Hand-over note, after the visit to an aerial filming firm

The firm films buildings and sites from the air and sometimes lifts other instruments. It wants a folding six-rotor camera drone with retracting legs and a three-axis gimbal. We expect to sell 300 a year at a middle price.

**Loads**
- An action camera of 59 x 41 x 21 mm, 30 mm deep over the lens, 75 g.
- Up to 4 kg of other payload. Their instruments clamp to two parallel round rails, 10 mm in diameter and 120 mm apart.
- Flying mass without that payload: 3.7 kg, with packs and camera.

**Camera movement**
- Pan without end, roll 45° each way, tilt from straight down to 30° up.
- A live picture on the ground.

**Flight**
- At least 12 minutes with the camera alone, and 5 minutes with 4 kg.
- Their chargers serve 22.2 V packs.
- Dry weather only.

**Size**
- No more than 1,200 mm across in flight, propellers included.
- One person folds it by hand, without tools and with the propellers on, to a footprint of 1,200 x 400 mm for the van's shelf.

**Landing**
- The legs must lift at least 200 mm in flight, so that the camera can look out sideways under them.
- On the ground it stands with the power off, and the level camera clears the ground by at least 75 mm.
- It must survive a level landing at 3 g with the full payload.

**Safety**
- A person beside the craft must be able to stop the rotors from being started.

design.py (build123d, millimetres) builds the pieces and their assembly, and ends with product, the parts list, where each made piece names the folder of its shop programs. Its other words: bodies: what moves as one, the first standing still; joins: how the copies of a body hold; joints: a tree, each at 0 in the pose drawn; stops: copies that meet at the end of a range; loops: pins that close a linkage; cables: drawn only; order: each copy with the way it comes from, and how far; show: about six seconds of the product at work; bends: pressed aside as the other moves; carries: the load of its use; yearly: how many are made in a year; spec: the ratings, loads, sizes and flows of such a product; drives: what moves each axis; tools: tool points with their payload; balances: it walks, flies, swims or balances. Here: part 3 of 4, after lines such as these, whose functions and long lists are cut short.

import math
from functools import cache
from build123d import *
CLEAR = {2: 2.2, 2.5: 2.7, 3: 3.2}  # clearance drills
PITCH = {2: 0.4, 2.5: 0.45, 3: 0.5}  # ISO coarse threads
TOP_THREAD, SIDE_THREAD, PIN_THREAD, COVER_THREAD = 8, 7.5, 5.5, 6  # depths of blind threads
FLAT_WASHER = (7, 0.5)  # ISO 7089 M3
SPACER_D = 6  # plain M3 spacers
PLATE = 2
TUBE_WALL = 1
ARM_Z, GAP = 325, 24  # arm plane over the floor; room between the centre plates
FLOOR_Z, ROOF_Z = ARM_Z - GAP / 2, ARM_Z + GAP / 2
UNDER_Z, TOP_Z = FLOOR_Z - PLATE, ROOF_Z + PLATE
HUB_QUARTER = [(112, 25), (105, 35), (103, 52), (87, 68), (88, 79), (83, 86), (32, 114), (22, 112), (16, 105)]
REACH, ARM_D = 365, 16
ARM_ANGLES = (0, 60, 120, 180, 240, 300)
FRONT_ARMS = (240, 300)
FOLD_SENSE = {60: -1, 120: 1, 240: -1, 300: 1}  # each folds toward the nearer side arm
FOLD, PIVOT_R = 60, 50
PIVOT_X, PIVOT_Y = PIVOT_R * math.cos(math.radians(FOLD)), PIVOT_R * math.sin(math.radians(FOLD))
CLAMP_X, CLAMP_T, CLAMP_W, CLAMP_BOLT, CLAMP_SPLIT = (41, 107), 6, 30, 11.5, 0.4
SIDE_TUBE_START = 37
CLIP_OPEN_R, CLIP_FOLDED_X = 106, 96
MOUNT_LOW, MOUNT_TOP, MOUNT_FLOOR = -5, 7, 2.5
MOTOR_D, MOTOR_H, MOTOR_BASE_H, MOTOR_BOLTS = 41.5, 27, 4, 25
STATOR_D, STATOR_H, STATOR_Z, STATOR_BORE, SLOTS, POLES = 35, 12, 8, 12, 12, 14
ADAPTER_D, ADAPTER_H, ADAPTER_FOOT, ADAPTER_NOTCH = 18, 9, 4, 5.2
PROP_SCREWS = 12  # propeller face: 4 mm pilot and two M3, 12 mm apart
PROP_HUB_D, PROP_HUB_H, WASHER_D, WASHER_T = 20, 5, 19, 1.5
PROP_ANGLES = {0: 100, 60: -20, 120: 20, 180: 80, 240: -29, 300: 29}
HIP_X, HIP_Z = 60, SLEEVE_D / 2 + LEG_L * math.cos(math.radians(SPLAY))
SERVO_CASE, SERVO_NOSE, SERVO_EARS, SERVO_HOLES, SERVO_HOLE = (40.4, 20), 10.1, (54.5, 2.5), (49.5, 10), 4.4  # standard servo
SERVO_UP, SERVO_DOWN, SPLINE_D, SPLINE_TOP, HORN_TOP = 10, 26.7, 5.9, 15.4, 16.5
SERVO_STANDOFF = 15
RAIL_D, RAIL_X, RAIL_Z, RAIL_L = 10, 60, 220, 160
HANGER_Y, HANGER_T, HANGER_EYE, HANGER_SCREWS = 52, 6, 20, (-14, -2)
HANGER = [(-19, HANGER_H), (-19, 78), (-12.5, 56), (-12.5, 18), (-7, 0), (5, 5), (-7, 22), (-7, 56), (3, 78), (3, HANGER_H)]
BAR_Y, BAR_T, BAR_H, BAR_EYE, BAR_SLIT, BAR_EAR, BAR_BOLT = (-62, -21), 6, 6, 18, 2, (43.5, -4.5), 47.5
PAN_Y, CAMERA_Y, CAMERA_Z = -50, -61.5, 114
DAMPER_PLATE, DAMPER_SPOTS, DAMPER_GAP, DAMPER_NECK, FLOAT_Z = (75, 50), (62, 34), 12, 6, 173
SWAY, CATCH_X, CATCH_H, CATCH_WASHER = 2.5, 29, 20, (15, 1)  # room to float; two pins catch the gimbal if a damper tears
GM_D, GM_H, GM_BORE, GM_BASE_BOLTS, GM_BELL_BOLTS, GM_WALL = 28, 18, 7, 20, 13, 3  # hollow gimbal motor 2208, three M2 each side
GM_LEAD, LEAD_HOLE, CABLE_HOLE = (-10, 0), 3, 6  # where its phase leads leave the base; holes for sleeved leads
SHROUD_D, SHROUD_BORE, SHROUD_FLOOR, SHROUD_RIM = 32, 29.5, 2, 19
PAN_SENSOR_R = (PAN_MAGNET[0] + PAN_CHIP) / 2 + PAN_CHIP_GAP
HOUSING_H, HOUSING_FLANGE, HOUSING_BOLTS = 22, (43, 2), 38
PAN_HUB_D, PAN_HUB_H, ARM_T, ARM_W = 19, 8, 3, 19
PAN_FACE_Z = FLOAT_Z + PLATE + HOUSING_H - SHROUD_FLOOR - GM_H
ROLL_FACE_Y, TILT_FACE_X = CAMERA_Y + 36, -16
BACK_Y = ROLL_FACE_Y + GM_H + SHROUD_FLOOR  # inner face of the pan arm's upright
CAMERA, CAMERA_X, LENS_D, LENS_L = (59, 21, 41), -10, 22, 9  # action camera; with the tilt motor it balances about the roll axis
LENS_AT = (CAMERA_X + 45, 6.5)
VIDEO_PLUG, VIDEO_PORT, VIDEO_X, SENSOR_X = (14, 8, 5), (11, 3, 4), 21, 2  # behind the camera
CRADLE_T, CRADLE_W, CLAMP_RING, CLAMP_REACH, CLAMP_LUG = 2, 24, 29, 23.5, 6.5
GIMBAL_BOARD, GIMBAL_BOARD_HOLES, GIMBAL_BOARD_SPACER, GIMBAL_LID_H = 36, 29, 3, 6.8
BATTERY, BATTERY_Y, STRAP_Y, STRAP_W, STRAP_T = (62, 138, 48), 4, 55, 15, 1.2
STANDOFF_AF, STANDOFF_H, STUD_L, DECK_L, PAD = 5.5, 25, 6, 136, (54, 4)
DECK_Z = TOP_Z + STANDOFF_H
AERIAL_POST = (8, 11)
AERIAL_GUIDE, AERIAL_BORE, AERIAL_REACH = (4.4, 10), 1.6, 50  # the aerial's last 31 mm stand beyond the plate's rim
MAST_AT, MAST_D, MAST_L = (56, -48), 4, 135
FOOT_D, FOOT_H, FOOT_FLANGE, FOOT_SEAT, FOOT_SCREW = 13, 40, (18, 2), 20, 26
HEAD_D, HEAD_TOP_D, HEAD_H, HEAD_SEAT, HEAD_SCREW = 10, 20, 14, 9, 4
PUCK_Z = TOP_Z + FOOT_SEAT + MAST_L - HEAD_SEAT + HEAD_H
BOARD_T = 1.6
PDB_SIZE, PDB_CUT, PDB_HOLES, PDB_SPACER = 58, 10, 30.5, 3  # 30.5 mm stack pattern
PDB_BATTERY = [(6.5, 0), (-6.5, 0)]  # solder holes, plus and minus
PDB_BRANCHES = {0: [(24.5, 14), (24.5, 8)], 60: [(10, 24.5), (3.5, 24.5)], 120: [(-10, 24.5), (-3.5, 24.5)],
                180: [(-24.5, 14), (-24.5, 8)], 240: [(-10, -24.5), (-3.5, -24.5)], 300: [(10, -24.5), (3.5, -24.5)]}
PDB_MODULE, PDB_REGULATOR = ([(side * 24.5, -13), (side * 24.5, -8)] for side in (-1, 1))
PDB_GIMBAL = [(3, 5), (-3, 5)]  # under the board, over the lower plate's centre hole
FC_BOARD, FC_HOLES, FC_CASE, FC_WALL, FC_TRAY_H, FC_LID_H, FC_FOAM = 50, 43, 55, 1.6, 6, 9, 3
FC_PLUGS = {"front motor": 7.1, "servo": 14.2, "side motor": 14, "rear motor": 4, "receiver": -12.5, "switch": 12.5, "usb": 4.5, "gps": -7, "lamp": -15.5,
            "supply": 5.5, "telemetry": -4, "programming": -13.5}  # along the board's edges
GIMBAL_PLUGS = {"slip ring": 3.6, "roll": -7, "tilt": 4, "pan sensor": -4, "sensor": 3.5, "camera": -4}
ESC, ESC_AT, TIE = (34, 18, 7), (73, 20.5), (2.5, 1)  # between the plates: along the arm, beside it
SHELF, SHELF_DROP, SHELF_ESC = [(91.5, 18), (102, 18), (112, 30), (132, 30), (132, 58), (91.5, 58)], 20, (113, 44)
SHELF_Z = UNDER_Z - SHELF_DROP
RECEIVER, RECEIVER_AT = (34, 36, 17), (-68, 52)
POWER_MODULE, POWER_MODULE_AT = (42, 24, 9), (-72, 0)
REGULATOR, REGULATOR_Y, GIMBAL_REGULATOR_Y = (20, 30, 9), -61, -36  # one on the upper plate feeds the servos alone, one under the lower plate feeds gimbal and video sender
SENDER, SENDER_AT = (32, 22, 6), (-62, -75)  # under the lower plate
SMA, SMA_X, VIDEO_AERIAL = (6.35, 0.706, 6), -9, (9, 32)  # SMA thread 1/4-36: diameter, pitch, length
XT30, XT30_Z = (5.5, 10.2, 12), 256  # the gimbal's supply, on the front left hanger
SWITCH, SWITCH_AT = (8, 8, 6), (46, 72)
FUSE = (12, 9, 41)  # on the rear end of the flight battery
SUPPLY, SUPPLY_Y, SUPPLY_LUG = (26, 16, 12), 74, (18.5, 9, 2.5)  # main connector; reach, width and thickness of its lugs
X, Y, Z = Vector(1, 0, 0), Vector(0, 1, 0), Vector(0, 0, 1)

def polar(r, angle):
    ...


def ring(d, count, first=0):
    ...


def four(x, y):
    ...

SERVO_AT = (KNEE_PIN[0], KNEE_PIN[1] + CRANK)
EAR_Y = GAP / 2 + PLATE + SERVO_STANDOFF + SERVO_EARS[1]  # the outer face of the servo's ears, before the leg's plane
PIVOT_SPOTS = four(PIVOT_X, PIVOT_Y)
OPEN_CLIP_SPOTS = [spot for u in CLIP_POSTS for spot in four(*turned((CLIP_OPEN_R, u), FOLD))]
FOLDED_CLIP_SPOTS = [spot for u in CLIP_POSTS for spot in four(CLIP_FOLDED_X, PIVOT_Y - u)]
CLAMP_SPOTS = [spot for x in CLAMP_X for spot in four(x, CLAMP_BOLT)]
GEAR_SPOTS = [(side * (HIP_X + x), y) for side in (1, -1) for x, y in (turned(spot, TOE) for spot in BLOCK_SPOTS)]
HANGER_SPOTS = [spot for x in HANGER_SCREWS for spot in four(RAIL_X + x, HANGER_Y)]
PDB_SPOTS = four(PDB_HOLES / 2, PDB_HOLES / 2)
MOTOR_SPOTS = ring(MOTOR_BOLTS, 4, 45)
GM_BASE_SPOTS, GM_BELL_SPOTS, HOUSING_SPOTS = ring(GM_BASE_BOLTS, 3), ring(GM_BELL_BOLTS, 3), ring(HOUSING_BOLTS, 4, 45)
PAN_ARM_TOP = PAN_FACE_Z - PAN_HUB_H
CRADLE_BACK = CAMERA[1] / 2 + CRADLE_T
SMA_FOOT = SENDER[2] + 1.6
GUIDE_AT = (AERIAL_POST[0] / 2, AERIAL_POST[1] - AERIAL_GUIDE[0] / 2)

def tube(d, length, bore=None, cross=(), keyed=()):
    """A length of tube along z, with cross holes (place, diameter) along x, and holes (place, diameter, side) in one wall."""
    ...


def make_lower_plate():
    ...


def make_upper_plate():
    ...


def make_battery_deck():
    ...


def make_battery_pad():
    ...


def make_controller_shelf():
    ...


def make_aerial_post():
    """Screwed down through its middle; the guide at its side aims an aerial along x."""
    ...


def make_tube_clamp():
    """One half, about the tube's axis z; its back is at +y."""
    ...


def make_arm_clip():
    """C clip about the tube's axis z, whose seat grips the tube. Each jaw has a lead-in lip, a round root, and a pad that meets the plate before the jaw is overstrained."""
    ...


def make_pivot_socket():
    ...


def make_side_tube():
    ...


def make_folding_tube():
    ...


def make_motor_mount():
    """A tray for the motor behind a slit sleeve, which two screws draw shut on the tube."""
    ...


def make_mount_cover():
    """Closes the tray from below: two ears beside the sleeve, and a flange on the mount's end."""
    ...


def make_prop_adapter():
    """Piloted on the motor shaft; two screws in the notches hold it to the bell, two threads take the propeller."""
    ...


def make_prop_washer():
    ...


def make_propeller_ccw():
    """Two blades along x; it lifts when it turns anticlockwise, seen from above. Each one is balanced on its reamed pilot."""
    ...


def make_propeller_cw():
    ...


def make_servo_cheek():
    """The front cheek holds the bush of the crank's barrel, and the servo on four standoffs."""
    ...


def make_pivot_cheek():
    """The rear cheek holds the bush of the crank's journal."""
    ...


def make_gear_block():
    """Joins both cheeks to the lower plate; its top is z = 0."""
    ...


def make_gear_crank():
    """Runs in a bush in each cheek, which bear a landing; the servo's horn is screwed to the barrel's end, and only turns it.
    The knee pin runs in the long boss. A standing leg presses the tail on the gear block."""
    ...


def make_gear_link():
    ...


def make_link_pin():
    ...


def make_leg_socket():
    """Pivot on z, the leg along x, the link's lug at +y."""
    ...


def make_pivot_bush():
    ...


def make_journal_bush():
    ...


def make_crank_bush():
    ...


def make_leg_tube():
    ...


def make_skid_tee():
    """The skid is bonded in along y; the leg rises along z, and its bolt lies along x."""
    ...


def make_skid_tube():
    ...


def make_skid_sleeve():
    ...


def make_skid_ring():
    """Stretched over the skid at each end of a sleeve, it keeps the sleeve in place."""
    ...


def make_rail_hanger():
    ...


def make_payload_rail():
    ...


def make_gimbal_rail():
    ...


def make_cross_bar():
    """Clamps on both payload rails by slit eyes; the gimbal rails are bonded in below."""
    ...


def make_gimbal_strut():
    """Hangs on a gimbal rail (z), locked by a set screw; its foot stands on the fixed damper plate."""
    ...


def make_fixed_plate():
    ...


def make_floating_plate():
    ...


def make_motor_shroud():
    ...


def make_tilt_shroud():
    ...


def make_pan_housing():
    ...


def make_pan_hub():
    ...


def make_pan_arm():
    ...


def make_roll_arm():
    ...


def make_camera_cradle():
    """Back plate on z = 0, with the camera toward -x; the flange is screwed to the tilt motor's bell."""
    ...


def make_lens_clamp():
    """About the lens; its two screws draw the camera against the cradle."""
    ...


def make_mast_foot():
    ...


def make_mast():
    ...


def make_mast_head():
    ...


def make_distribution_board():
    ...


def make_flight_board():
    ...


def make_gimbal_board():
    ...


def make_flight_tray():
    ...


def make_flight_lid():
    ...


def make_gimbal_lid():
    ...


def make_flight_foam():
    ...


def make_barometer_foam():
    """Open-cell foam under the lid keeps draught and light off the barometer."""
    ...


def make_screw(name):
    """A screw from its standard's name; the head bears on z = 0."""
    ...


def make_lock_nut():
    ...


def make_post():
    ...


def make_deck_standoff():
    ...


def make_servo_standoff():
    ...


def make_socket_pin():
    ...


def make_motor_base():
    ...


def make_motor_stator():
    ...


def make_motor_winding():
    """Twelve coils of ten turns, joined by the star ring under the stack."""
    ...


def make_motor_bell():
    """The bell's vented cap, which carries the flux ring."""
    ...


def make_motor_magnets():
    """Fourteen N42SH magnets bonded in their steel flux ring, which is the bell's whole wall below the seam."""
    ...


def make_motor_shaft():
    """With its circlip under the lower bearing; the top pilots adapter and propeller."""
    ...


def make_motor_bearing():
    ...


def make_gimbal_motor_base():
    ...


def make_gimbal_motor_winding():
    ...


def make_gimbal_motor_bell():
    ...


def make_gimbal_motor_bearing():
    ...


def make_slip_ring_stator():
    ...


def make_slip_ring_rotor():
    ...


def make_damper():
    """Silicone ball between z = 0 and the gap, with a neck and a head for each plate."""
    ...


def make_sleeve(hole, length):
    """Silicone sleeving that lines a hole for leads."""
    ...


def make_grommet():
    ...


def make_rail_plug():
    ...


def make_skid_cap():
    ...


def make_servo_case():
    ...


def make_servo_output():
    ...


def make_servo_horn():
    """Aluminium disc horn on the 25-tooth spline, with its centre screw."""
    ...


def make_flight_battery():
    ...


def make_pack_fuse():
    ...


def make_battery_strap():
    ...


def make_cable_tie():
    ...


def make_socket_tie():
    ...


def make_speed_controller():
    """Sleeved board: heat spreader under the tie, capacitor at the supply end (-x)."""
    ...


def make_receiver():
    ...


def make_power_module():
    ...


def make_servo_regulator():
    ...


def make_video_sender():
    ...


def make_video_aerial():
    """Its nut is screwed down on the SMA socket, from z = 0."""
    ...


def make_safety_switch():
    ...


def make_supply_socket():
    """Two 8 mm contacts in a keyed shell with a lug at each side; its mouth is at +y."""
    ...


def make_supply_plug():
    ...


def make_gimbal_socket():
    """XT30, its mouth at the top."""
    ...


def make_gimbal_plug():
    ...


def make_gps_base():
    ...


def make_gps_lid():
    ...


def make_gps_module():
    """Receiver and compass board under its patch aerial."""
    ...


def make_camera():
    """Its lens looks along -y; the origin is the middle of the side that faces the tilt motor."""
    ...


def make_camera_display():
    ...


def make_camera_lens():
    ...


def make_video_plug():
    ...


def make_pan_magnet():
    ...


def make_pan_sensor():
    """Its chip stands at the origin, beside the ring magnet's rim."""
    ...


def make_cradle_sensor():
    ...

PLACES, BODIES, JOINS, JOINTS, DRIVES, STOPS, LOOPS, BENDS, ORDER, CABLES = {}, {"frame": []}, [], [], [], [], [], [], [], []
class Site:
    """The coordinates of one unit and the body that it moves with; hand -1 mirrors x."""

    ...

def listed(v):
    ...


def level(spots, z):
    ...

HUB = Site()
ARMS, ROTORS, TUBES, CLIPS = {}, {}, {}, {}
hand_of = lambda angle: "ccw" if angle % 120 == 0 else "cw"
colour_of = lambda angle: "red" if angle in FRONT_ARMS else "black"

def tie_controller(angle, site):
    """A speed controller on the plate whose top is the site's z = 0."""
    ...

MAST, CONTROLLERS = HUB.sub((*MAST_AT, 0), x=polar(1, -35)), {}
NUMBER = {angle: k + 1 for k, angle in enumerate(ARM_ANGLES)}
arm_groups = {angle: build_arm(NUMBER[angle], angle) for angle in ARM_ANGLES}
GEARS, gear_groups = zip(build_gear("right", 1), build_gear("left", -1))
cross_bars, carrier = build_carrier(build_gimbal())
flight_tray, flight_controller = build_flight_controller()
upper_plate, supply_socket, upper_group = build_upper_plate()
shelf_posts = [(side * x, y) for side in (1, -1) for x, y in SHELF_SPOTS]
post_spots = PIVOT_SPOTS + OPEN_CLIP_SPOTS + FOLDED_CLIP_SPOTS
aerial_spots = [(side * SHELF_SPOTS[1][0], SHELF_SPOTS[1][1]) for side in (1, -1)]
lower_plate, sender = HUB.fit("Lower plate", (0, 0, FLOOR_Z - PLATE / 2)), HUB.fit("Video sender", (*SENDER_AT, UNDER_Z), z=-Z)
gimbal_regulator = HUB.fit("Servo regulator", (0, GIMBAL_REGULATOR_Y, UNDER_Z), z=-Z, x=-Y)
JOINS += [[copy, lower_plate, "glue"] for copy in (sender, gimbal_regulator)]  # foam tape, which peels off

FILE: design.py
ORDER += [
    {"put": [lower_plate]}, HUB.step([sender, gimbal_regulator], -Z),
    HUB.step([HUB.fit("Post", p) for p in level(post_spots, FLOOR_Z)], Z),
    HUB.screws("Button screw M3x8", level([p for p in post_spots if p not in shelf_posts], UNDER_Z), -Z),
    HUB.step([HUB.fit("Spacer M3x20", p) for p in level(shelf_posts, SHELF_Z)], -Z),
    HUB.step([HUB.fit("Controller shelf", (0, 0, SHELF_Z - PLATE / 2), x=side * X, y=Y) for side in (1, -1)], -Z),
    HUB.screws("Button screw M3x30", level(shelf_posts, SHELF_Z - PLATE), -Z),
    HUB.step([HUB.fit("Spacer M3x3", p) for p in level(PDB_SPOTS, FLOOR_Z)], Z),
    HUB.step(HUB.fit("Distribution board", (0, 0, FLOOR_Z + PDB_SPACER)), Z),
    HUB.screws("Button screw M3x12", level(PDB_SPOTS, FLOOR_Z + PDB_SPACER + BOARD_T), Z),
    HUB.screws("Lock nut M3", level(PDB_SPOTS, UNDER_Z), -Z),
    HUB.step(hangers := [HUB.fit("Rail hanger", (x, y, RAIL_Z), x=(math.copysign(1, x), 0, 0), y=Z) for x, y in four(RAIL_X, HANGER_Y)], -Z),
    HUB.screws("Button screw M3x8", level(HANGER_SPOTS, FLOOR_Z), Z),
    HUB.step(grommets := [HUB.fit("Grommet", p, z=Y) for p in level(four(RAIL_X, HANGER_Y), RAIL_Z)], Y, 15),
    *[HUB.step(unit, -Z, 120) for unit in gear_groups],
    HUB.screws("Button screw M3x8", level(GEAR_SPOTS, FLOOR_Z), Z),
]
for angle in ARM_ANGLES:
    if angle in FOLD_SENSE:
        ORDER += tie_controller(angle, ARMS[angle].sub((ESC_AT[0], -FOLD_SENSE[angle] * ESC_AT[1], -GAP / 2), "frame"))
    else:
        ORDER += tie_controller(angle, HUB.sub((polar(SHELF_ESC[0], angle)[0], SHELF_ESC[1], SHELF_Z), x=polar(1, angle)))

# arms
for angle, sense in FOLD_SENSE.items():
    arm, (x, y) = ARMS[angle].moving("frame"), (math.copysign(1, c) for c in polar(1, angle))
    CLIPS[angle] = [arm.fit(f"Arm clip {colour_of(angle)}", (CLIP_OPEN_R, 0, 0), x=-sense * Y, y=Z), HUB.fit(f"Arm clip {colour_of(angle)}", (x * CLIP_FOLDED_X, y * PIVOT_Y, ARM_Z), x=-y * Y, y=Z)]
    BENDS.extend([clip, TUBES[angle]] for clip in CLIPS[angle])
    in_line = {f"rotor {NUMBER[a]}": ((a - PROP_ANGLES[a] + 90) % 180 - 90) * (1 if hand_of(a) == "ccw" else -1) for a in ARM_ANGLES}
    ARMS[angle].hinge(f"fold {NUMBER[angle]}", "frame", (PIVOT_R, 0, 0), sense * Z, range=[0, FOLD], after=in_line, holds_by=[CLIPS[angle][0], TUBES[angle]])
    ORDER += [HUB.step(CLIPS[angle], Z), HUB.step(arm_groups[angle], Z, turn={"at": listed(arm.point((PIVOT_R, 0, 0))), "axis": [0, 0, sense], "angle": FOLD / 2})]
for angle in (0, 180):
    halves = [[ARMS[angle].fit("Tube clamp", (x, 0, 0), x=Y, y=way) for x in CLAMP_X] for way in (-Z, Z)]
    JOINS.extend([half, TUBES[angle], "clamp"] for half in halves[0] + halves[1])
    pin = ARMS[angle].fit("Socket pin", (CLAMP_X[0], 0, TUBE_WALL - ARM_D / 2), z=-Z)
    JOINS.append([pin, halves[0][0], "press"])
    ORDER += [HUB.step(halves[0], Z), HUB.step(pin, Z, 10), HUB.step(arm_groups[angle], Z), HUB.step(halves[1], Z)]

# upper plate, avionics, deck and mast
foam = HUB.fit("Flight foam", (0, 0, TOP_Z + FC_FOAM / 2))
modules = [HUB.fit("Receiver", (*RECEIVER_AT, TOP_Z)), HUB.fit("Power module", (*POWER_MODULE_AT, TOP_Z)), HUB.fit("Safety switch", (*SWITCH_AT, TOP_Z)),
           HUB.fit("Servo regulator", (0, REGULATOR_Y, TOP_Z), x=-Y)]
AERIALS = [HUB.sub((x, y, TOP_Z), x=polar(1, math.copysign(45, x))) for x, y in aerial_spots]  # square to each other
deck, pad = HUB.fit("Battery deck", (0, 0, DECK_Z + PLATE / 2)), HUB.fit("Battery pad", (0, 0, DECK_Z + PLATE + PAD[1] / 2))
head, puck = MAST.fit("Mast head", (0, 0, PUCK_Z - HEAD_H)), [MAST.fit(piece, (0, 0, PUCK_Z)) for piece in ("GPS base", "GPS module", "GPS lid")]
JOINS += [[copy, upper_plate, "glue"] for copy in (foam, *modules)] + [[flight_tray, foam, "glue"], [pad, deck, "glue"], [puck[0], head, "glue"]]  # foam tape, which peels off
ORDER += [
    HUB.step(upper_group, Z),
    HUB.screws("Button screw M3x8", level([p for p in OPEN_CLIP_SPOTS + FOLDED_CLIP_SPOTS if p not in aerial_spots], TOP_Z), Z),
    *[HUB.step(HUB.fit("Lock nut M3", p, z=-Z), -Z if abs(p[0]) < HIP_X else X * math.copysign(1, p[0])) for p in level(CLAMP_SPOTS, UNDER_Z)],  # held in a spanner
    HUB.screws("Cap screw M3x35", level(CLAMP_SPOTS, TOP_Z), Z),
    HUB.step([HUB.fit("Deck standoff", p) for p in level(PIVOT_SPOTS, TOP_Z)] + [site.fit("Aerial post") for site in AERIALS], Z, 12),
    HUB.screws("Button screw M3x20", level(aerial_spots, TOP_Z + AERIAL_POST[1]), Z),
    HUB.step([foam, *modules], Z), HUB.step(flight_controller, Z), HUB.step(deck, Z),
    HUB.screws("Button screw M3x8", level(PIVOT_SPOTS, DECK_Z + PLATE), Z), HUB.step(pad, Z),
    HUB.step(MAST.fit("Mast", (0, 0, TOP_Z + FOOT_SEAT)), Z), MAST.screws("Set screw M3x5", [(MAST_D / 2 + 5, 0, TOP_Z + FOOT_SCREW)], X),
    HUB.step(head, Z), MAST.screws("Cap screw M3x5", [(MAST_D / 2 + 5, 0, PUCK_Z - HEAD_H + HEAD_SCREW)], X), HUB.step(puck, Z),
]

# payload, camera, battery, and last the propellers
rails = [HUB.fit("Payload rail", (side * RAIL_X, -RAIL_L / 2, RAIL_Z), z=Y) for side in (1, -1)]
JOINS += [[bar, rail, "clamp"] for bar in cross_bars for rail in rails] + [[grommet, rails[k in (1, 2)], "press"] for k, grommet in enumerate(grommets)]
ORDER += [{"put": [carrier], "path": [[0, 0, -100]]}, HUB.step(rails, -Y, RAIL_L + 10),
          HUB.screws("Cap screw M3x12", [(side * BAR_BOLT, y, RAIL_Z + BAR_EAR[1]) for side in (1, -1) for y in BAR_Y], -Z)]
for end in (1, -1):
    plugs = [HUB.fit("Rail plug", (side * RAIL_X, end * RAIL_L / 2, RAIL_Z), z=end * Y) for side in (1, -1)]
    JOINS += [[plug, rail, "press"] for plug, rail in zip(plugs, rails)]
    ORDER.append(HUB.step(plugs, end * Y, 10))
FRONT = HUB.sub((0, CAMERA_Y - CAMERA[1] / 2, CAMERA_Z), "tilt", z=-Y, x=X)
supply_plug, video_plug = HUB.fit("Supply plug", (0, SUPPLY_Y + SUPPLY[1] + 8, TOP_Z)), FRONT.fit("Video plug", (VIDEO_X, 0, -CAMERA[1]), z=-Z)
STEM = HUB.sub((-RAIL_X - (HANGER[2][0] + HANGER[-3][0]) / 2, -HANGER_Y - (HANGER_T + XT30[1]) / 2, XT30_Z))  # before the front left hanger's stem
gimbal_socket, gimbal_plug = STEM.fit("Gimbal socket"), STEM.fit("Gimbal plug", (0, 0, XT30[2]))
socket_tie = STEM.fit("Socket tie", (0, XT30[1] / 2 + HANGER_T, XT30[2] / 3), x=-X, y=-Y)
JOINS += [[socket_tie, gimbal_socket, "tie"], [socket_tie, hangers[2], "tie"]]
battery, straps = HUB.fit("Flight battery", (0, BATTERY_Y, DECK_Z + PLATE + PAD[1])), [HUB.fit("Battery strap", (0, side * STRAP_Y, DECK_Z), x=X, y=Z) for side in (1, -1)]
fuse = HUB.fit("Pack fuse", (PDB_BATTERY[0][0], BATTERY_Y + (BATTERY[1] + FUSE[1]) / 2, DECK_Z + PLATE + PAD[1] + (BATTERY[2] - FUSE[2]) / 2))
JOINS.append([fuse, battery, "glue"])  # taped on
JOINS += [[strap, battery, "tie"] for strap in straps]  # hook and loop through a buckle
camera = [HUB.moving("tilt").fit("Camera", (CAMERA_X, CAMERA_Y, CAMERA_Z)), FRONT.fit("Camera lens", LENS_AT), FRONT.fit("Camera display", (CAMERA_X + 12.5, 6, -0.6))]
JOINS += [[copy, camera[0], "glue"] for copy in camera[1:]]  # lens and display are part of the camera as sold
JOINS += [[supply_plug, supply_socket, "press"], [gimbal_plug, gimbal_socket, "press"], [video_plug, camera[0], "press"]]  # held by sprung contacts, and pulled by hand
ORDER += [
    FRONT.step(camera, Z),
    FRONT.step(FRONT.fit("Lens clamp", (*LENS_AT, PLATE / 2)), Z, 15),
    FRONT.screws("Cap screw M2x25", [(LENS_AT[0], side * CLAMP_REACH, PLATE) for side in (1, -1)], Z), FRONT.step(video_plug, -Z, 9),
    STEM.step(gimbal_socket, -Y, 10), {"put": [socket_tie], "in_place": "tied"}, STEM.step(gimbal_plug, Z, 10),
    HUB.step(HUB.fit("Video aerial", (SENDER_AT[0] + SMA_X, SENDER_AT[1], UNDER_Z - SMA_FOOT), z=-Z), -Z, 10),
    HUB.step(battery, Z, 60), HUB.step(fuse, Y, 10), {"put": straps, "in_place": "wound"}, HUB.step(supply_plug, Y, 15),
]
for angle, rotor in ROTORS.items():
    seat = MOTOR_H + ADAPTER_H
    ORDER += [rotor.step(rotor.fit(f"Propeller {hand_of(angle)}", (0, 0, seat)), Z, 20), rotor.step(rotor.fit("Prop washer", (0, 0, seat + PROP_HUB_H + WASHER_T / 2)), Z, 10),
              rotor.screws("Button screw M3x12", level(ring(PROP_SCREWS, 2), seat + PROP_HUB_H + WASHER_T), Z)]


# ---------------------------------------------------------------- cables
# Rails: 22.2 V, 18.7 A in hover, 50.7 A with the payload, and 112 A for seconds at full throttle: flight battery > 100 A fuse > 150 A connector > 10 AWG
#        > distribution board > 16 AWG > six 30 A speed controllers.
#        7.4 V 0.4 A: distribution board > 2 A fuse > power module > flight board, which passes it to the receiver and makes 5 V for GPS and telemetry.
#        7.4 V 8 A: distribution board > 5 A fuse > servo regulator > both servos, and nothing else.
#        7.4 V 2 A: distribution board > 2 A fuse > gimbal regulator > XT30 > video sender, and slip ring > gimbal board.
# Rotor motors 1 to 6 (18 A at 0.42 N m, of the 20 A that they bear): speed controllers 1 to 6, by three phase leads in each tube; their pulses come from flight board outputs 1 to 6.
# Retract servos (4 A each at stall): pulses from flight board outputs 7 and 8. Each output has a latching plug of its own. Receiver, GPS, compass and status lamp: serial and I2C ports.
# Pack voltage: power module to a flight board input, so that the craft lands before the cells are flat.
# Pan, roll and tilt motors (0.6 A each): the gimbal board's three drivers; pan through the slip ring, tilt through the roll motor's hollow shaft.
# Cradle sensor and camera: gimbal board, through both hollow shafts. Pan sensor: gimbal board, along the pan arm. Gimbal leads are threaded before their pins go into the plugs.
# Stop: the safety switch, on a flight board input with a plug that no other lead fits, stops all rotor pulses; pulling the main connector cuts their power.
RED_WIRE, BLACK_WIRE, ORANGE_WIRE, WHITE_WIRE = "#b0201c rubber", "black rubber", "#e0601c rubber", "#d8d8d8 rubber"
POLES_WIRE = (RED_WIRE, BLACK_WIRE)
PDB_Z, FC_PLUG_Z, FC_EDGE = FLOOR_Z + PDB_SPACER + BOARD_T, TOP_Z + FC_FOAM + FC_TRAY_H + BOARD_T + 2, FC_BOARD / 2


def cable(d, finish, *stations):
    """Stations are (site, point, direction)."""
    CABLES.append({"d": d, "finish": finish, "through": [[site.body, listed(site.point(p)), listed(site.way(way).normalized())] for site, p, way in stations]})


def on(site, *stations):
    return [(site, p, way) for p, way in stations]

def wire_rotor(angle):
    arm, esc, end = ARMS[angle], CONTROLLERS[angle], ESC[0] / 2
    side = Site(hand=round(math.copysign(1, polar(1, angle)[0])))
    quarter = Site(Rot(0, 0, 180), hand=-side.hand) if angle in FRONT_ARMS else side  # x outward, y toward the arm's end of the hub
    inward = -FOLD_SENSE.get(angle, -side.hand)
    for k, finish in ((-1, RED_WIRE), (0, ORANGE_WIRE), (1, RED_WIRE)):
        tip = on(arm, ((REACH - 14.5, 2 * k, MOUNT_TOP + STATOR_Z - 2), -Z), ((REACH - 24, 2 * k, 2.5), -X), ((REACH - 70, -3 * inward, 2 * k), -X))
        if angle in FOLD_SENSE:
            root = on(arm, ((PIVOT_R + 26, -3 * inward, 2 * k), -X), ((PIVOT_R + 10, 10 * inward, 2 * k), inward * Y))
            root += on(esc, ((0, 3 * k, 17 + k), X))
        else:
            root = on(side, ((SIDE_TUBE_START, -3, ARM_Z + 2 * k), -X), ((SIDE_TUBE_START - 10, 9, ARM_Z + 4 + 2 * k), Y), ((44, 22, ARM_Z + 2 * k), X),
                      ((71, 29 + 2 * k, UNDER_Z + 1), (1, 0.6, -1)), ((100, SHELF_ESC[1] + 3 * k * side.hand, SHELF_Z + 15.5), X))
        cable(1.8, finish, *tip, *root, *on(esc, ((end, 3 * k, 16), X), ((end + 6.5, 3 * k, 9.5), -Z), ((end, 3 * k, 3), -X)))
    for k, (finish, (x, y)) in enumerate(zip(POLES_WIRE, PDB_BRANCHES[angle])):
        start = (esc, (-end, (6 * k - 3) * (inward if angle in FOLD_SENSE else -side.hand), 3), -X)
        if angle in FOLD_SENSE:
            way = on(quarter, ((abs(x), 43, PDB_Z + 5), (0, -1, 0.8)), ((abs(x), abs(y) + 8, PDB_Z + 8.5), -Y))
        else:
            way = on(side, ((79, 35 - 3 * k, UNDER_Z - 4), (-1, -0.4, 1)), ((58, 29 - 3 * k, FLOOR_Z + 9), (-1, -0.3, 0.5)), ((33, y + 9 + 2 * k, PDB_Z + 10), (-1, -0.8, 0)))
        cable(2.4, finish, start, *way, (HUB, (x, y, PDB_Z), -Z))
    signal = (esc, (12 - end, 0, ESC[2]), -Z)
    if angle in FRONT_ARMS:  # over the front edge, with slack
        cable(1.4, WHITE_WIRE, *over_front(side, front_plug(FC_PLUGS["front motor"]), 3, 6), (side, (9, -84, ARM_Z + 7), Y), (esc, (end - 11, 6 * inward, ESC[2] + 2), (-1, 0, -1)), (esc, (end - 13, 6 * inward, ESC[2]), (-1, 0, -1)))
    elif angle in FOLD_SENSE:
        cable(1.4, WHITE_WIRE, *on(side, ((FC_PLUGS["rear motor"], FC_EDGE, FC_PLUG_Z), Y), ((12, 52, TOP_Z + 6), (0, 1, -1)), ((14, 64, ARM_Z + 5), (0.1, 0.3, -1))), signal)
    else:
        cable(1.4, WHITE_WIRE, *on(side, ((FC_EDGE, FC_PLUGS["side motor"], FC_PLUG_Z), X), ((48, 21, TOP_Z + 10), (1, 0.3, -0.3)), ((62, 24, TOP_Z - 1), (0.4, 0, -1)), ((74, 25, UNDER_Z + 1), (0.3, 0.2, -1)),
                                   ((86, 46, SHELF_Z + 10), (0.4, 1, -0.4))), (esc, (-end, 7 * side.hand, 4), X))


def front_plug(x):
    return x, -FC_EDGE, FC_PLUG_Z


def over_front(side, start, x, reach):
    """From a plug that faces the front round the nose of the upper plate."""
    nose = -HUB_QUARTER[-1][1]
    return on(side, (start, -Y), ((x + 2, (start[1] + nose) / 2 - 7, start[2] + reach / 2), -Y), ((x + 4, nose - reach - 4, TOP_Z - reach / 3), -Z))


def wire_avionics():
    end, tab = BATTERY_Y + BATTERY[1] / 2, DECK_Z + BATTERY[2] - 4
    cable(5, RED_WIRE, *on(HUB, *[((PDB_BATTERY[0][0], end + y, tab), Y) for y in (-2, 2)]))  # from the pack's plus tab into its fuse
    for finish, (x, y), start in zip(POLES_WIRE, PDB_BATTERY, (end + FUSE[1], end)):
        z, rear = TOP_Z + SUPPLY[2] / 2, SUPPLY_Y + 2 * SUPPLY[1] + 8
        cable(5, finish, *on(HUB, ((x, start, z + 38), Y), ((x, rear, z + 36), Y), ((x, rear + 18, z + 18), -Z), ((x * 0.8, rear, z), -Y)))
        cable(5, finish, *on(HUB, ((x * 0.8, SUPPLY_Y, z), -Y), ((x, 36, ROOF_Z - 3.3), -Y), ((x, y + 16, ROOF_Z - 3.3), -Y), ((x, y, PDB_Z), -Z)))
    mouth = POWER_MODULE_AT[0] + POWER_MODULE[0] / 2 - 2
    for k, (finish, (x, y)) in enumerate(zip(POLES_WIRE, PDB_MODULE)):
        cable(1.6, finish, *on(HUB, ((x, y, PDB_Z), Z), ((-36, -21 - 2 * k, ARM_Z + 3), (-1, -0.4, 0)), ((-60, -23 - 2 * k, ROOF_Z + 1), (-0.3, 0, 1)),
                               ((-48, -21, TOP_Z + 10 + 2 * k), X), ((-40 + 2 * k, -13, TOP_Z + 8), Y), ((mouth, -7 + 2 * k, TOP_Z + 4.5), -X)))
    for k, (finish, (x, y)) in enumerate(zip(POLES_WIRE, PDB_REGULATOR)):
        cable(1.6, finish, *on(HUB, ((x, y, PDB_Z), Z), ((17 - 3 * k, -26, ROOF_Z - 5), (-0.7, -1, 0)), ((4 - 3 * k, -42, ROOF_Z + 1), (-0.2, -0.5, 1)), ((3 - 3 * k, REGULATOR_Y + REGULATOR[0] / 2, TOP_Z + 6), -Y)))
    for k, finish in ((-1, RED_WIRE), (0, WHITE_WIRE), (1, BLACK_WIRE)):  # supply and pack voltage
        cable(1.2, finish, *on(HUB, ((mouth, 6 + 1.3 * k, TOP_Z + 4.5), X), ((-FC_EDGE, FC_PLUGS["supply"] + 1.3 * k, FC_PLUG_Z), X)))
    face = RECEIVER_AT[0] + RECEIVER[0] / 2 - 2
    for k, finish in ((-1, BLACK_WIRE), (0, RED_WIRE), (1, ORANGE_WIRE)):
        up = 1.3 * k
        cable(1.2, finish, *on(HUB, ((face, RECEIVER_AT[1] - 8.6, TOP_Z + 8 + up), X), ((-38, 36, TOP_Z + 12 + up), (1, -0.6, 0.2)), ((-22, 32, FC_PLUG_Z + up), (1, -0.1, 0)), ((FC_PLUGS["receiver"], FC_EDGE, FC_PLUG_Z + up), -Y)))
    for k, finish in zip((1, -1), POLES_WIRE):
        cable(1, finish, *on(HUB, ((SWITCH_AT[0] - SWITCH[0] / 2, SWITCH_AT[1] - k, TOP_Z + 3), -X), ((22 + k, 58, TOP_Z + 11), (-0.6, -1, 0.3)), ((FC_PLUGS["switch"] + k, FC_EDGE, FC_PLUG_Z), -Y)))
    eye = TOP_Z + GUIDE_AT[1]
    starts = (on(HUB, ((face, RECEIVER_AT[1] + 8.6, eye), X), ((0, 56, DECK_Z - 6), X), ((58, 40, eye), (1, -1, 0)), ((79, 17, eye), X)),
              on(HUB, ((RECEIVER_AT[0] - 2, RECEIVER_AT[1] - RECEIVER[1] / 2, eye), -Y), ((-79, 17, eye), -X)))
    for site, start, out in zip(AERIALS, starts, (1, -1)):  # the two aerials
        cable(1, BLACK_WIRE, *start, *on(site, *[((out * along, *GUIDE_AT), out * X) for along in (-AERIAL_GUIDE[1] / 2 - 1, AERIAL_REACH)]))
    mast = HUB.sub((*MAST_AT, 0))
    cable(3, BLACK_WIRE, *on(mast, ((5, -11.5, PUCK_Z), -Z), ((1, -6, PUCK_Z - 24), (-0.2, 0.2, -1)), ((-3.2, -2, PUCK_Z - 55), -Z), ((-3.7, 0, TOP_Z + 62), -Z), ((-12, 0, TOP_Z + 28), (-0.2, 0, -1)),
                             ((-15, 15, TOP_Z + 9), Y)), *on(HUB, ((39, -20, FC_PLUG_Z - 1), (-0.2, 1, 0.1)), ((FC_EDGE, FC_PLUGS["gps"], FC_PLUG_Z), -X)))
    for gear in GEARS:  # servo leads
        side = Site(hand=gear.hand)
        outlet = lambda x: (x, REGULATOR_Y - REGULATOR[0] / 2 + 2, TOP_Z + REGULATOR[2] / 2)
        for start, x, reach, finish in ((outlet(5), 7, 9, RED_WIRE), (front_plug(FC_PLUGS["servo"]), 8.5, 6, ORANGE_WIRE), (outlet(8), 10, 3, RED_WIRE)):
            cable(1.4, finish, *over_front(side, start, x, reach), *on(side, ((x - 3, -98, ARM_Z - 3), (0, 1, -0.6)), ((x - 4, -87, UNDER_Z + 1), (0, 0.6, -1)), ((x + 8, -58, UNDER_Z - 5), (0.4, 1, 0)),
                                                                       ((x + 34, -40, UNDER_Z - 12 + x - 8.5), (1, 0.1, -0.3))),
                  (gear, (SERVO_AT[0] - SERVO_NOSE, 4.5 - EAR_Y - SERVO_DOWN, SERVO_AT[1] + x - 8.5), X))


def wire_gimbal():
    yoke, rolling, cradle = (HUB.sub((0, CAMERA_Y, CAMERA_Z), body) for body in ("pan", "roll", "tilt"))
    mouth, top = SENDER_AT[0] + SENDER[0] / 2 - 2, FLOAT_Z + PLATE + HOUSING_H + 1
    for k, (finish, (x, y)) in enumerate(zip(POLES_WIRE, PDB_GIMBAL)):  # down through the centre hole to the regulator, and on to the gimbal's plug
        cable(1.6, finish, *on(HUB, ((x, y, FLOOR_Z + PDB_SPACER), -Z), ((x, y - 9, UNDER_Z - 6), -Y), ((x, GIMBAL_REGULATOR_Y + REGULATOR[0] / 2, UNDER_Z - 6), -Y)))
        cable(1.6, finish, *on(HUB, ((-4 - 4 * k, GIMBAL_REGULATOR_Y - REGULATOR[0] / 2 + 2, UNDER_Z - REGULATOR[2] / 2), -Y), ((-20, 4 * k - 61, UNDER_Z - 21), -X)),
              *on(STEM, ((8, 5 * k - 4, XT30[2] + 19), -X), ((0, 5 * k - 2.5, XT30[2] + 7), -Z)))
    down = on(HUB, ((-47, -71, RAIL_Z + 12), -Z), ((-46, -71, RAIL_Z - 6), -Z), ((-34, -63, top + 1), (1, 0.3, 0)), ((-9, PAN_Y - 2, top + 7), (1, 0.2, 0)))
    beside = lambda dx, dy: [(site, Vector(p) + (dx, dy, 0), way) for site, p, way in down]
    cable(1.6, RED_WIRE, (STEM, (0, -2.5, 0), -Z), *down, (HUB, (-1, PAN_Y, top), -Z))  # supply
    cable(1.4, RED_WIRE, *on(STEM, ((0, 2.5, 0), -Z), ((-7, -3, -8), (-1, -0.6, 0)), ((-10, -12, 6), Z)),
          *on(HUB, ((-41, SENDER_AT[1] + 5, UNDER_Z - 11), Z), ((mouth, SENDER_AT[1] + 4, UNDER_Z - 3), -X)))  # the sender's supply
    cable(1.2, RED_WIRE, *on(HUB, ((mouth, SENDER_AT[1] - 4, UNDER_Z - 3), X), ((-40, SENDER_AT[1] - 3, UNDER_Z - 14), (-0.1, 0, -1))), *beside(1, 1.3), (HUB, (-1, PAN_Y + 1.5, top), -Z))  # video
    cable(1.4, RED_WIRE, *over_front(HUB, front_plug(0), -2, 12), *on(HUB, ((0, -97, ARM_Z - 7), (0, 1, -0.6)), ((-1, -88, UNDER_Z), (-0.3, 0.3, -1)), ((-26, -82, UNDER_Z - 9), (-1, 0.2, -0.2)),
                                                                      ((-43, -80, UNDER_Z - 30), -Z)), *beside(-1, -1.5), (HUB, (0.5, PAN_Y - 1.5, top), -Z))  # command
    cable(1.4, BLACK_WIRE, *on(HUB, ((0, PAN_Y + 1, top), Z), ((0, PAN_Y - 4.5, top + 6), -Y), ((0, PAN_Y + GM_LEAD[0], top), -Z), ((0, PAN_Y + GM_LEAD[0], top - 1 - SHROUD_FLOOR), -Z)))  # pan phases
    pan_y, back = PAN_Y - CAMERA_Y, BACK_Y - CAMERA_Y
    board, under = back + ARM_T + GIMBAL_BOARD_SPACER, PAN_ARM_TOP - ARM_T - CAMERA_Z
    edge, gap, plug = GIMBAL_BOARD / 2, back + ARM_T + GIMBAL_BOARD_SPACER / 2, board + BOARD_T + 1.6
    cable(2, BLACK_WIRE, *on(yoke, ((0, pan_y, PAN_FACE_Z + 1 - CAMERA_Z), -Z), ((0, pan_y, under + 1), -Z), ((1, pan_y + 8, under - 6.5), Y), ((11.5, back - 4, under - 9), (0.2, 1, -0.3)),
                             ((7, plug, 28), (-0.3, 0, -1)), ((GIMBAL_PLUGS["slip ring"], plug, edge), -Z)))
    cable(1.4, BLACK_WIRE, *on(yoke, ((0, back - SHROUD_FLOOR, -GM_LEAD[0]), Y), ((0, back + 1.5, -GM_LEAD[0]), Y), ((0, gap, 14), Z), ((0, gap, edge + 1), Z), ((-3.5, board + 1, edge + 6), (-1, 0.7, 0)),
                               ((GIMBAL_PLUGS["roll"], plug, edge), -Z)))  # roll phases
    lying, end = PAN_ARM_TOP - CAMERA_Z + 0.7, -GIMBAL_PLUGS["pan sensor"]
    cable(1.2, BLACK_WIRE, *on(yoke, ((0, pan_y + PAN_SENSOR_R + 8, lying), Y), ((-2, back - 3, lying), Y), ((-7, plug, lying - 9), (-0.3, 0, -1)), ((-edge - 6, plug, end + 8), -Z), ((-edge, plug, end), X)))  # pan sensor
    outside, roll_y = TILT_FACE_X - GM_H - SHROUD_FLOOR - ARM_T, ROLL_FACE_Y - CAMERA_Y

    def to_board(k, side, socket):
        """Over the roll arm with a loop of slack, back through the roll motor's shaft, and round the board's edge."""
        z, end = 1.4 * k, -GIMBAL_PLUGS[socket]
        return on(rolling, ((outside + 1, 16 + k, 21 + k), (1, 0.3, 0.2)), ((-13, 20.5, 11 + k), (1, 0, -1)), ((0, roll_y - 5, z), Y)) + on(
            yoke, ((0, back, z), Y), ((side * 4.5, gap, z), side * X), ((side * (edge + 1), gap, z), side * X), ((side * (edge + 6), board + 1, (z + end) / 2), (0, 1, (end - z) / 5)), ((side * edge, plug, end), -side * X))

    loop = lambda k: on(rolling, ((outside, 0, k), -X), ((outside - 6, 4, 9 + k), (0, 0.5, 1)))
    cable(1.4, BLACK_WIRE, *on(rolling, ((TILT_FACE_X - GM_H, -GM_LEAD[0], 0), -X), ((outside, -GM_LEAD[0], 0), -X), ((outside - 6, 12, 9), Z)), *to_board(1, -1, "tilt"))  # tilt phases
    slot = (TILT_FACE_X + CRADLE_T + CAMERA_X) / 2 + 0.8

    def to_shaft(k):
        """From behind the cradle over its top edge, down between camera and flange, and into the tilt motor's shaft."""
        return on(cradle, ((slot, 8, 18 + k), -Y), ((slot, -k, 10), -Z), ((slot, -k, 4), -Z), ((TILT_FACE_X - 1, -k, 0), -X))

    cable(1.2, BLACK_WIRE, *on(cradle, ((VIDEO_X, CRADLE_BACK + 1.5, VIDEO_PLUG[1] / 2), Z), ((VIDEO_X - 9, CRADLE_BACK + 3, 10), -X), ((-3, CRADLE_BACK + 3.7, 10), -X)), *to_shaft(0.7), *loop(0.7), *to_board(0, 1, "camera"))
    cable(1.2, BLACK_WIRE, *on(cradle, ((SENSOR_X - 7.5, CRADLE_BACK + 2.5, 0), -X), ((slot + 1, CRADLE_BACK + 3, 9), Z)), *to_shaft(-0.7), *loop(-0.7), *to_board(-1, 1, "sensor"))


for angle in ARM_ANGLES:
    wire_rotor(angle)
wire_avionics()
wire_gimbal()


STANDARDS = {"Cap": "ISO4762", "Button": "ISO7380", "Set": "ISO4026", "Tapping": "TAPPING"}
SCREWS = {piece: f"{STANDARDS[piece.split()[0]]} {piece.split()[-1]}" for piece in PLACES if " screw " in piece}


def copies(piece, shape=None):
    shape = shape or make_screw(SCREWS[piece])
    return [place * shape for place in PLACES[piece]]


if __name__ == "__main__":
    assembly = Compound(children=[
        *copies("Lower plate", make_lower_plate()),  # Lower plate
        *copies("Upper plate", make_upper_plate()),  # Upper plate
        *copies("Battery deck", make_battery_deck()),  # Battery deck
        *copies("Battery pad", make_battery_pad()),  # Battery pad
        *copies("Controller shelf", make_controller_shelf()),  # Controller shelf
        *copies("Aerial post", make_aerial_post()),  # Aerial post
        *copies("Tube clamp", make_tube_clamp()),  # Tube clamp
        *copies("Arm clip red", make_arm_clip()),  # Arm clip red
        *copies("Arm clip black", make_arm_clip()),  # Arm clip black
        *copies("Pivot socket red", make_pivot_socket()),  # Pivot socket red
        *copies("Pivot socket black", make_pivot_socket()),  # Pivot socket black
        *copies("Side tube", make_side_tube()),  # Side tube
        *copies("Folding tube", make_folding_tube()),  # Folding tube
        *copies("Motor mount red", make_motor_mount()),  # Motor mount red
        *copies("Motor mount black", make_motor_mount()),  # Motor mount black
        *copies("Mount cover red", make_mount_cover()),  # Mount cover red
        *copies("Mount cover black", make_mount_cover()),  # Mount cover black
        *copies("Prop adapter ccw", make_prop_adapter()),  # Prop adapter ccw
        *copies("Prop adapter cw", make_prop_adapter()),  # Prop adapter cw
        *copies("Prop washer", make_prop_washer()),  # Prop washer
        *copies("Propeller ccw", make_propeller_ccw()),  # Propeller ccw
        *copies("Propeller cw", make_propeller_cw()),  # Propeller cw
        *copies("Servo cheek", make_servo_cheek()),  # Servo cheek
        *copies("Pivot cheek", make_pivot_cheek()),  # Pivot cheek
        *copies("Gear block", make_gear_block()),  # Gear block
        *copies("Gear crank", make_gear_crank()),  # Gear crank
        *copies("Gear link", make_gear_link()),  # Gear link
        *copies("Link pin", make_link_pin()),  # Link pin
        *copies("Leg socket", make_leg_socket()),  # Leg socket
        *copies("Pivot bush", make_pivot_bush()),  # Pivot bush
        *copies("Journal bush", make_journal_bush()),  # Journal bush
        *copies("Crank bush", make_crank_bush()),  # Crank bush
        *copies("Leg tube", make_leg_tube()),  # Leg tube
        *copies("Skid tee", make_skid_tee()),  # Skid tee
        *copies("Skid tube", make_skid_tube()),  # Skid tube
        *copies("Skid sleeve", make_skid_sleeve()),  # Skid sleeve
        *copies("Skid ring", make_skid_ring()),  # Skid ring
        *copies("Rail hanger", make_rail_hanger()),  # Rail hanger
        *copies("Payload rail", make_payload_rail()),  # Payload rail
        *copies("Gimbal rail", make_gimbal_rail()),  # Gimbal rail
        *copies("Cross bar", make_cross_bar()),  # Cross bar
        *copies("Gimbal strut", make_gimbal_strut()),  # Gimbal strut
        *copies("Fixed plate", make_fixed_plate()),  # Fixed plate
        *copies("Floating plate", make_floating_plate()),  # Floating plate
        *copies("Pan housing", make_pan_housing()),  # Pan housing
        *copies("Pan hub", make_pan_hub()),  # Pan hub
        *copies("Motor shroud", make_motor_shroud()),  # Motor shroud
        *copies("Tilt shroud", make_tilt_shroud()),  # Tilt shroud
        *copies("Pan arm", make_pan_arm()),  # Pan arm
        *copies("Roll arm", make_roll_arm()),  # Roll arm
        *copies("Camera cradle", make_camera_cradle()),  # Camera cradle
        *copies("Lens clamp", make_lens_clamp()),  # Lens clamp
        *copies("Mast foot", make_mast_foot()),  # Mast foot
        *copies("Mast", make_mast()),  # Mast
        *copies("Mast head", make_mast_head()),  # Mast head
        *copies("Distribution board", make_distribution_board()),  # Distribution board
        *copies("Flight board", make_flight_board()),  # Flight board
        *copies("Gimbal board", make_gimbal_board()),  # Gimbal board
        *copies("Flight tray", make_flight_tray()),  # Flight tray
        *copies("Flight lid", make_flight_lid()),  # Flight lid
        *copies("Gimbal lid", make_gimbal_lid()),  # Gimbal lid
        *copies("Flight foam", make_flight_foam()),  # Flight foam
        *copies("Barometer foam", make_barometer_foam()),  # Barometer foam
        *copies("Lock nut M3", make_lock_nut()),  # Lock nut M3
        *copies("Washer M3", tube(*FLAT_WASHER, CLEAR[3])),  # Washer M3
        *copies("Catch washer", tube(*CATCH_WASHER, CLEAR[3])),  # Catch washer
        *copies("Socket pin", make_socket_pin()),  # Socket pin
        *copies("Post", make_post()),  # Post
        *copies("Deck standoff", make_deck_standoff()),  # Deck standoff
        *copies("Servo standoff", make_servo_standoff()),  # Servo standoff
        *copies("Spacer M3x20", tube(SPACER_D, SHELF_DROP, CLEAR[3])),  # Spacer M3x20
        *copies("Spacer M3x3", tube(SPACER_D, PDB_SPACER, CLEAR[3])),  # Spacer M3x3
        *copies("Spacer M2x3", tube(4, GIMBAL_BOARD_SPACER, CLEAR[2])),  # Spacer M2x3
        *copies("Motor base", make_motor_base()),  # Motor base
        *copies("Motor stator", make_motor_stator()),  # Motor stator
        *copies("Motor winding", make_motor_winding()),  # Motor winding
        *copies("Motor bearing", make_motor_bearing()),  # Motor bearing
        *copies("Motor bell", make_motor_bell()),  # Motor bell
        *copies("Motor magnets", make_motor_magnets()),  # Motor magnets
        *copies("Motor shaft", make_motor_shaft()),  # Motor shaft
        *copies("Gimbal motor base", make_gimbal_motor_base()),  # Gimbal motor base
        *copies("Gimbal motor winding", make_gimbal_motor_winding()),  # Gimbal motor winding
        *copies("Gimbal motor bell", make_gimbal_motor_bell()),  # Gimbal motor bell
        *copies("Gimbal motor bearing", make_gimbal_motor_bearing()),  # Gimbal motor bearing
        *copies("Slip ring stator", make_slip_ring_stator()),  # Slip ring stator
        *copies("Slip ring rotor", make_slip_ring_rotor()),  # Slip ring rotor
        *copies("Damper", make_damper()),  # Damper
        *copies("Grommet", make_grommet()),  # Grommet
        *copies("Sleeve 6x3", make_sleeve(CABLE_HOLE, ARM_T)),  # Sleeve 6x3
        *copies("Sleeve 6x11", make_sleeve(CABLE_HOLE, PAN_HUB_H + ARM_T)),  # Sleeve 6x11
        *copies("Sleeve 3x2", make_sleeve(LEAD_HOLE, SHROUD_FLOOR)),  # Sleeve 3x2
        *copies("Sleeve 3x5", make_sleeve(LEAD_HOLE, SHROUD_FLOOR + ARM_T)),  # Sleeve 3x5
        *copies("Pack fuse", make_pack_fuse()),  # Pack fuse
        *copies("Rail plug", make_rail_plug()),  # Rail plug
        *copies("Skid cap", make_skid_cap()),  # Skid cap
        *copies("Safety switch", make_safety_switch()),  # Safety switch
        *copies("Servo case", make_servo_case()),  # Servo case
        *copies("Servo output", make_servo_output()),  # Servo output
        *copies("Servo horn", make_servo_horn()),  # Servo horn
        *copies("Flight battery", make_flight_battery()),  # Flight battery
        *copies("Battery strap", make_battery_strap()),  # Battery strap
        *copies("Cable tie", make_cable_tie()),  # Cable tie
        *copies("Socket tie", make_socket_tie()),  # Socket tie
        *copies("Speed controller", make_speed_controller()),  # Speed controller
        *copies("Receiver", make_receiver()),  # Receiver
        *copies("Power module", make_power_module()),  # Power module
        *copies("Servo regulator", make_servo_regulator()),  # Servo regulator
        *copies("Video sender", make_video_sender()),  # Video sender
        *copies("Video aerial", make_video_aerial()),  # Video aerial
        *copies("Supply socket", make_supply_socket()),  # Supply socket
        *copies("Supply plug", make_supply_plug()),  # Supply plug
        *copies("Gimbal socket", make_gimbal_socket()),  # Gimbal socket
        *copies("Gimbal plug", make_gimbal_plug()),  # Gimbal plug
        *copies("GPS base", make_gps_base()),  # GPS base
        *copies("GPS module", make_gps_module()),  # GPS module
        *copies("GPS lid", make_gps_lid()),  # GPS lid
        *copies("Camera", make_camera()),  # Camera
        *copies("Camera lens", make_camera_lens()),  # Camera lens
        *copies("Camera display", make_camera_display()),  # Camera display
        *copies("Cradle sensor", make_cradle_sensor()),  # Cradle sensor
        *copies("Pan sensor", make_pan_sensor()),  # Pan sensor
        *copies("Pan magnet", make_pan_magnet()),  # Pan magnet
        *copies("Video plug", make_video_plug()),  # Video plug
        *copies("Button screw M2.5x4"),  # Button screw M2.5x4
        *copies("Button screw M2.5x5"),  # Button screw M2.5x5
        *copies("Button screw M2.5x6"),  # Button screw M2.5x6
        *copies("Button screw M3x10"),  # Button screw M3x10
        *copies("Button screw M3x12"),  # Button screw M3x12
        *copies("Button screw M3x20"),  # Button screw M3x20
        *copies("Button screw M3x25"),  # Button screw M3x25
        *copies("Button screw M3x30"),  # Button screw M3x30
        *copies("Button screw M3x6"),  # Button screw M3x6
        *copies("Button screw M3x8"),  # Button screw M3x8
        *copies("Cap screw M2.5x12"),  # Cap screw M2.5x12
        *copies("Cap screw M2.5x20"),  # Cap screw M2.5x20
        *copies("Cap screw M2.5x8"),  # Cap screw M2.5x8
        *copies("Cap screw M2x14"),  # Cap screw M2x14
        *copies("Cap screw M2x16"),  # Cap screw M2x16
        *copies("Cap screw M2x25"),  # Cap screw M2x25
        *copies("Cap screw M2x4"),  # Cap screw M2x4
        *copies("Cap screw M2x5"),  # Cap screw M2x5
        *copies("Cap screw M2x6"),  # Cap screw M2x6
        *copies("Cap screw M2x8"),  # Cap screw M2x8
        *copies("Cap screw M3x12"),  # Cap screw M3x12
        *copies("Cap screw M3x25"),  # Cap screw M3x25
        *copies("Cap screw M3x35"),  # Cap screw M3x35
        *copies("Cap screw M3x5"),  # Cap screw M3x5
        *copies("Set screw M3x5"),  # Set screw M3x5
        *copies("Tapping screw 2.2x16"),  # Tapping screw 2.2x16
    ])

# ---------------------------------------------------------------- product
LAMINATE, ALLOY, SHEET, NYLON = "G10 laminate", "aluminium 6061-T6", "aluminium 5052-H32", "PA6-GF30"
CARBON, TUBING, BLACK, RED = "#1e1e22 plastic", "#34343a plastic", "black anodised", "red anodised"
BRIGHT_SCREWS = ("Button screw M2.5x5", "Button screw M3x6", "Cap screw M3x5")
OUTRUNNER = "brushless outrunner motor 3512, 400 KV, 22.2 V 20 A, shaft 4"
GIMBAL_MOTOR = "brushless gimbal motor 2208, 7.4 V 0.6 A, hollow shaft"
SERVO = "hobby servo standard 65 g, digital, 270 deg, 3.2 N m, with disc horn"
SLIP_RING = "capsule slip ring 6.5 mm, 12 ways, 1.5 A"
GPS = "GPS and compass puck 53 mm with status lamp, 5 V 0.08 A"
ACTION_CAMERA = "action camera 59 x 41 x 21, with its own battery"


def made(folder, material, finish, **more):
    return {"folder": folder, "material": material, "finish": finish, **more}


def bought(name, material, finish, grams, **more):
    return {"bought": name, "material": material, "finish": finish, "grams": grams, **more}


def thread(d, start, end, male=False):
    return {"male": male, "d": d, "pitch": PITCH[d], "from": list(start), "to": list(end)}


sma = lambda male, x, start: {"male": male, "d": SMA[0], "pitch": SMA[1], "from": [x, 0, start], "to": [x, 0, start + SMA[2]]}
spin = lambda turns: {f"rotor {number}": 360 * turns for number in NUMBER.values()}
legs = lambda angle: {"right retract": angle, "left retract": angle}

product = {
    "name": "Folding camera hexacopter with retracting legs and a three-axis gimbal",
    "yearly": 300,
    "pieces": {
        "Lower plate": made("lower_plate", LAMINATE, CARBON),
        "Upper plate": made("upper_plate", LAMINATE, CARBON),
        "Battery deck": made("battery_deck", LAMINATE, CARBON),
        "Battery pad": made("battery_pad", "foam", "black foam"),
        "Controller shelf": made("controller_shelf", LAMINATE, CARBON),
        "Aerial post": made("aerial_post", "PA12", "black plastic"),
        "Tube clamp": made("tube_clamp", ALLOY, BLACK),
        "Arm clip red": made("arm_clip", "acetal (POM)", "#c0281e plastic", flexible=True),
        "Arm clip black": made("arm_clip", "acetal (POM)", "black plastic", flexible=True),
        "Pivot socket red": made("pivot_socket", NYLON, "#c0281e plastic"),
        "Pivot socket black": made("pivot_socket", NYLON, "black plastic"),
        "Side tube": made("side_tube", LAMINATE, TUBING),
        "Folding tube": made("folding_tube", LAMINATE, TUBING),
        "Motor mount red": made("motor_mount", ALLOY, RED),
        "Motor mount black": made("motor_mount", ALLOY, BLACK),
        "Mount cover red": made("mount_cover", SHEET, RED),
        "Mount cover black": made("mount_cover", SHEET, BLACK),
        "Prop adapter ccw": made("prop_adapter", ALLOY, RED),
        "Prop adapter cw": made("prop_adapter", ALLOY, "clear anodised aluminium"),
        "Prop washer": made("prop_washer", SHEET, BLACK),
        "Propeller ccw": made("propeller_ccw", NYLON, "#9a9aa0 plastic"),
        "Propeller cw": made("propeller_cw", NYLON, "#9a9aa0 plastic"),
        "Servo cheek": made("servo_cheek", LAMINATE, CARBON),
        "Pivot cheek": made("pivot_cheek", LAMINATE, CARBON),
        "Gear block": made("gear_block", ALLOY, BLACK),
        "Gear crank": made("gear_crank", ALLOY, BLACK),
        "Gear link": made("gear_link", LAMINATE, CARBON),
        "Link pin": made("link_pin", "stainless steel 303", "stainless steel"),
        "Leg socket": made("leg_socket", ALLOY, BLACK),
        "Pivot bush": made("pivot_bush", "acetal (POM)", "black plastic"),
        "Journal bush": made("journal_bush", "acetal (POM)", "black plastic"),
        "Crank bush": made("crank_bush", "acetal (POM)", "black plastic"),
        "Leg tube": made("leg_tube", LAMINATE, TUBING),
        "Skid tee": made("skid_tee", NYLON, "black plastic"),
        "Skid tube": made("skid_tube", LAMINATE, TUBING),
        "Skid sleeve": made("skid_sleeve", "foam", "black foam"),
        "Skid ring": made("skid_ring", "rubber EPDM", "#d8b020 rubber"),
        "Rail hanger": made("rail_hanger", ALLOY, BLACK),

        "Payload rail": made("payload_rail", LAMINATE, CARBON),
        "Gimbal rail": made("gimbal_rail", LAMINATE, CARBON),
        "Cross bar": made("cross_bar", ALLOY, BLACK),
        "Gimbal strut": made("gimbal_strut", ALLOY, BLACK),
        "Fixed plate": made("fixed_plate", LAMINATE, CARBON),
        "Floating plate": made("floating_plate", LAMINATE, CARBON),
        "Pan housing": made("pan_housing", ALLOY, BLACK),
        "Pan hub": made("pan_hub", ALLOY, BLACK),
        "Motor shroud": made("motor_shroud", ALLOY, BLACK),
        "Tilt shroud": made("tilt_shroud", ALLOY, BLACK),
        "Pan arm": made("pan_arm", SHEET, BLACK),
        "Roll arm": made("roll_arm", SHEET, BLACK),
        "Camera cradle": made("camera_cradle", SHEET, BLACK),
        "Lens clamp": made("lens_clamp", LAMINATE, CARBON),
        "Mast foot": made("mast_foot", ALLOY, BLACK),
        "Mast": made("mast", LAMINATE, CARBON),
        "Mast head": made("mast_head", ALLOY, BLACK),
        "Distribution board": made("distribution_board", "FR4", "black"),
        "Flight board": made("flight_board", "FR4", "green"),
        "Gimbal board": made("gimbal_board", "FR4", "green"),
        "Flight tray": made("flight_tray", "PA12", "black plastic"),
        "Flight lid": made("flight_lid", "PA12", "black plastic"),
        "Gimbal lid": made("gimbal_lid", "PA12", "black plastic"),
        "Flight foam": made("flight_foam", "foam", "black foam"),
        "Barometer foam": made("barometer_foam", "foam", "black foam"),
        "Lock nut M3": {"bought": "ISO10511 M3"},
        "Washer M3": {"bought": "ISO7089 M3"},
        "Catch washer": bought("penny washer 3.2 x 15 x 1", "steel", "blackened steel", 1.3),
        "Socket pin": bought("slotted spring pin ISO 8752 2 x 4, heavy duty, 2.82 kN", "spring steel", "oiled spring steel", 0.06, flexible=True),
        "Post": bought("round standoff M3 x 24, tapped both ends, outside 5", "aluminium", BLACK, 0.9, threads=[thread(3, (0, 0, 0), (0, 0, 10)), thread(3, (0, 0, GAP), (0, 0, GAP - 10))]),
        "Deck standoff": bought("male-female hexagon standoff M3 x 25 + 6, 5.5 across flats, aluminium", "aluminium", BLACK, 1.7,
                                threads=[thread(3, (0, 0, -STUD_L), (0, 0, 0), male=True), thread(3, (0, 0, STANDOFF_H), (0, 0, STANDOFF_H - TOP_THREAD))]),
        "Servo standoff": bought("hexagon standoff M3 x 15, female-female, 5.5 across flats, aluminium", "aluminium", BLACK, 0.8, threads=[thread(3, (0, 0, 0), (0, 0, SERVO_STANDOFF))]),
        "Spacer M3x20": bought("aluminium round spacer M3 x 20, plain, outside 6", "aluminium", BLACK, 1.1),
        "Spacer M3x3": bought("round spacer M3 x 3, bore 3.2, outside 6, nylon", "PA6", "white plastic", 0.07),
        "Spacer M2x3": bought("round spacer M2 x 3, bore 2.2, outside 4, nylon", "PA6", "black plastic", 0.03),
        "Motor base": bought(OUTRUNNER, "aluminium", BLACK, 12, threads=[thread(3, (x, y, 0), (x, y, MOTOR_BASE_H)) for x, y in MOTOR_SPOTS]),
        "Motor stator": bought(OUTRUNNER, "electrical steel", "grey steel", 36),
        "Motor winding": bought(OUTRUNNER, "copper", "copper", 18),
        "Motor bearing": bought(OUTRUNNER, "bearing steel", "steel", 1),
        "Motor bell": bought(OUTRUNNER, "aluminium", BLACK, 9, threads=[thread(2.5, (x, y, MOTOR_H), (x, y, MOTOR_H - 4)) for x, y in ring(PROP_SCREWS, 2, 90)]),
        "Motor magnets": bought(OUTRUNNER, "neodymium on steel", "black paint", 39),
        "Motor shaft": bought(OUTRUNNER, "hardened steel", "steel", 4),
        "Gimbal motor base": bought(GIMBAL_MOTOR, "aluminium", BLACK, 5, threads=[thread(2, (x, y, 0), (x, y, GM_WALL)) for x, y in GM_BASE_SPOTS]),
        "Gimbal motor winding": bought(GIMBAL_MOTOR, "copper on silicon steel", "copper", 13),
        "Gimbal motor bell": bought(GIMBAL_MOTOR, "aluminium, steel and magnets", BLACK, 17, threads=[thread(2, (x, y, GM_H), (x, y, GM_H - GM_WALL)) for x, y in GM_BELL_SPOTS]),
        "Gimbal motor bearing": bought(GIMBAL_MOTOR, "bearing steel", "steel", 1.3),
        "Slip ring stator": bought(SLIP_RING, "ABS and gold wire", "black plastic", 1.5),
        "Slip ring rotor": bought(SLIP_RING, "ABS and gold rings", "brass", 0.5),
        "Damper": bought("gimbal damper ball 12 x 12, for 6 mm holes", "silicone", "black rubber", 1.3, flexible=True),
        "Grommet": bought("payload rail grommet for 10 mm tube, 14 mm hole, 6 mm hanger", "rubber", "black rubber", 1.4, flexible=True),
        "Sleeve 6x3": bought("silicone sleeving 6 x 5, cut to 3", "silicone", "black rubber", 0.03),
        "Sleeve 6x11": bought("silicone sleeving 6 x 5, cut to 11", "silicone", "black rubber", 0.11),
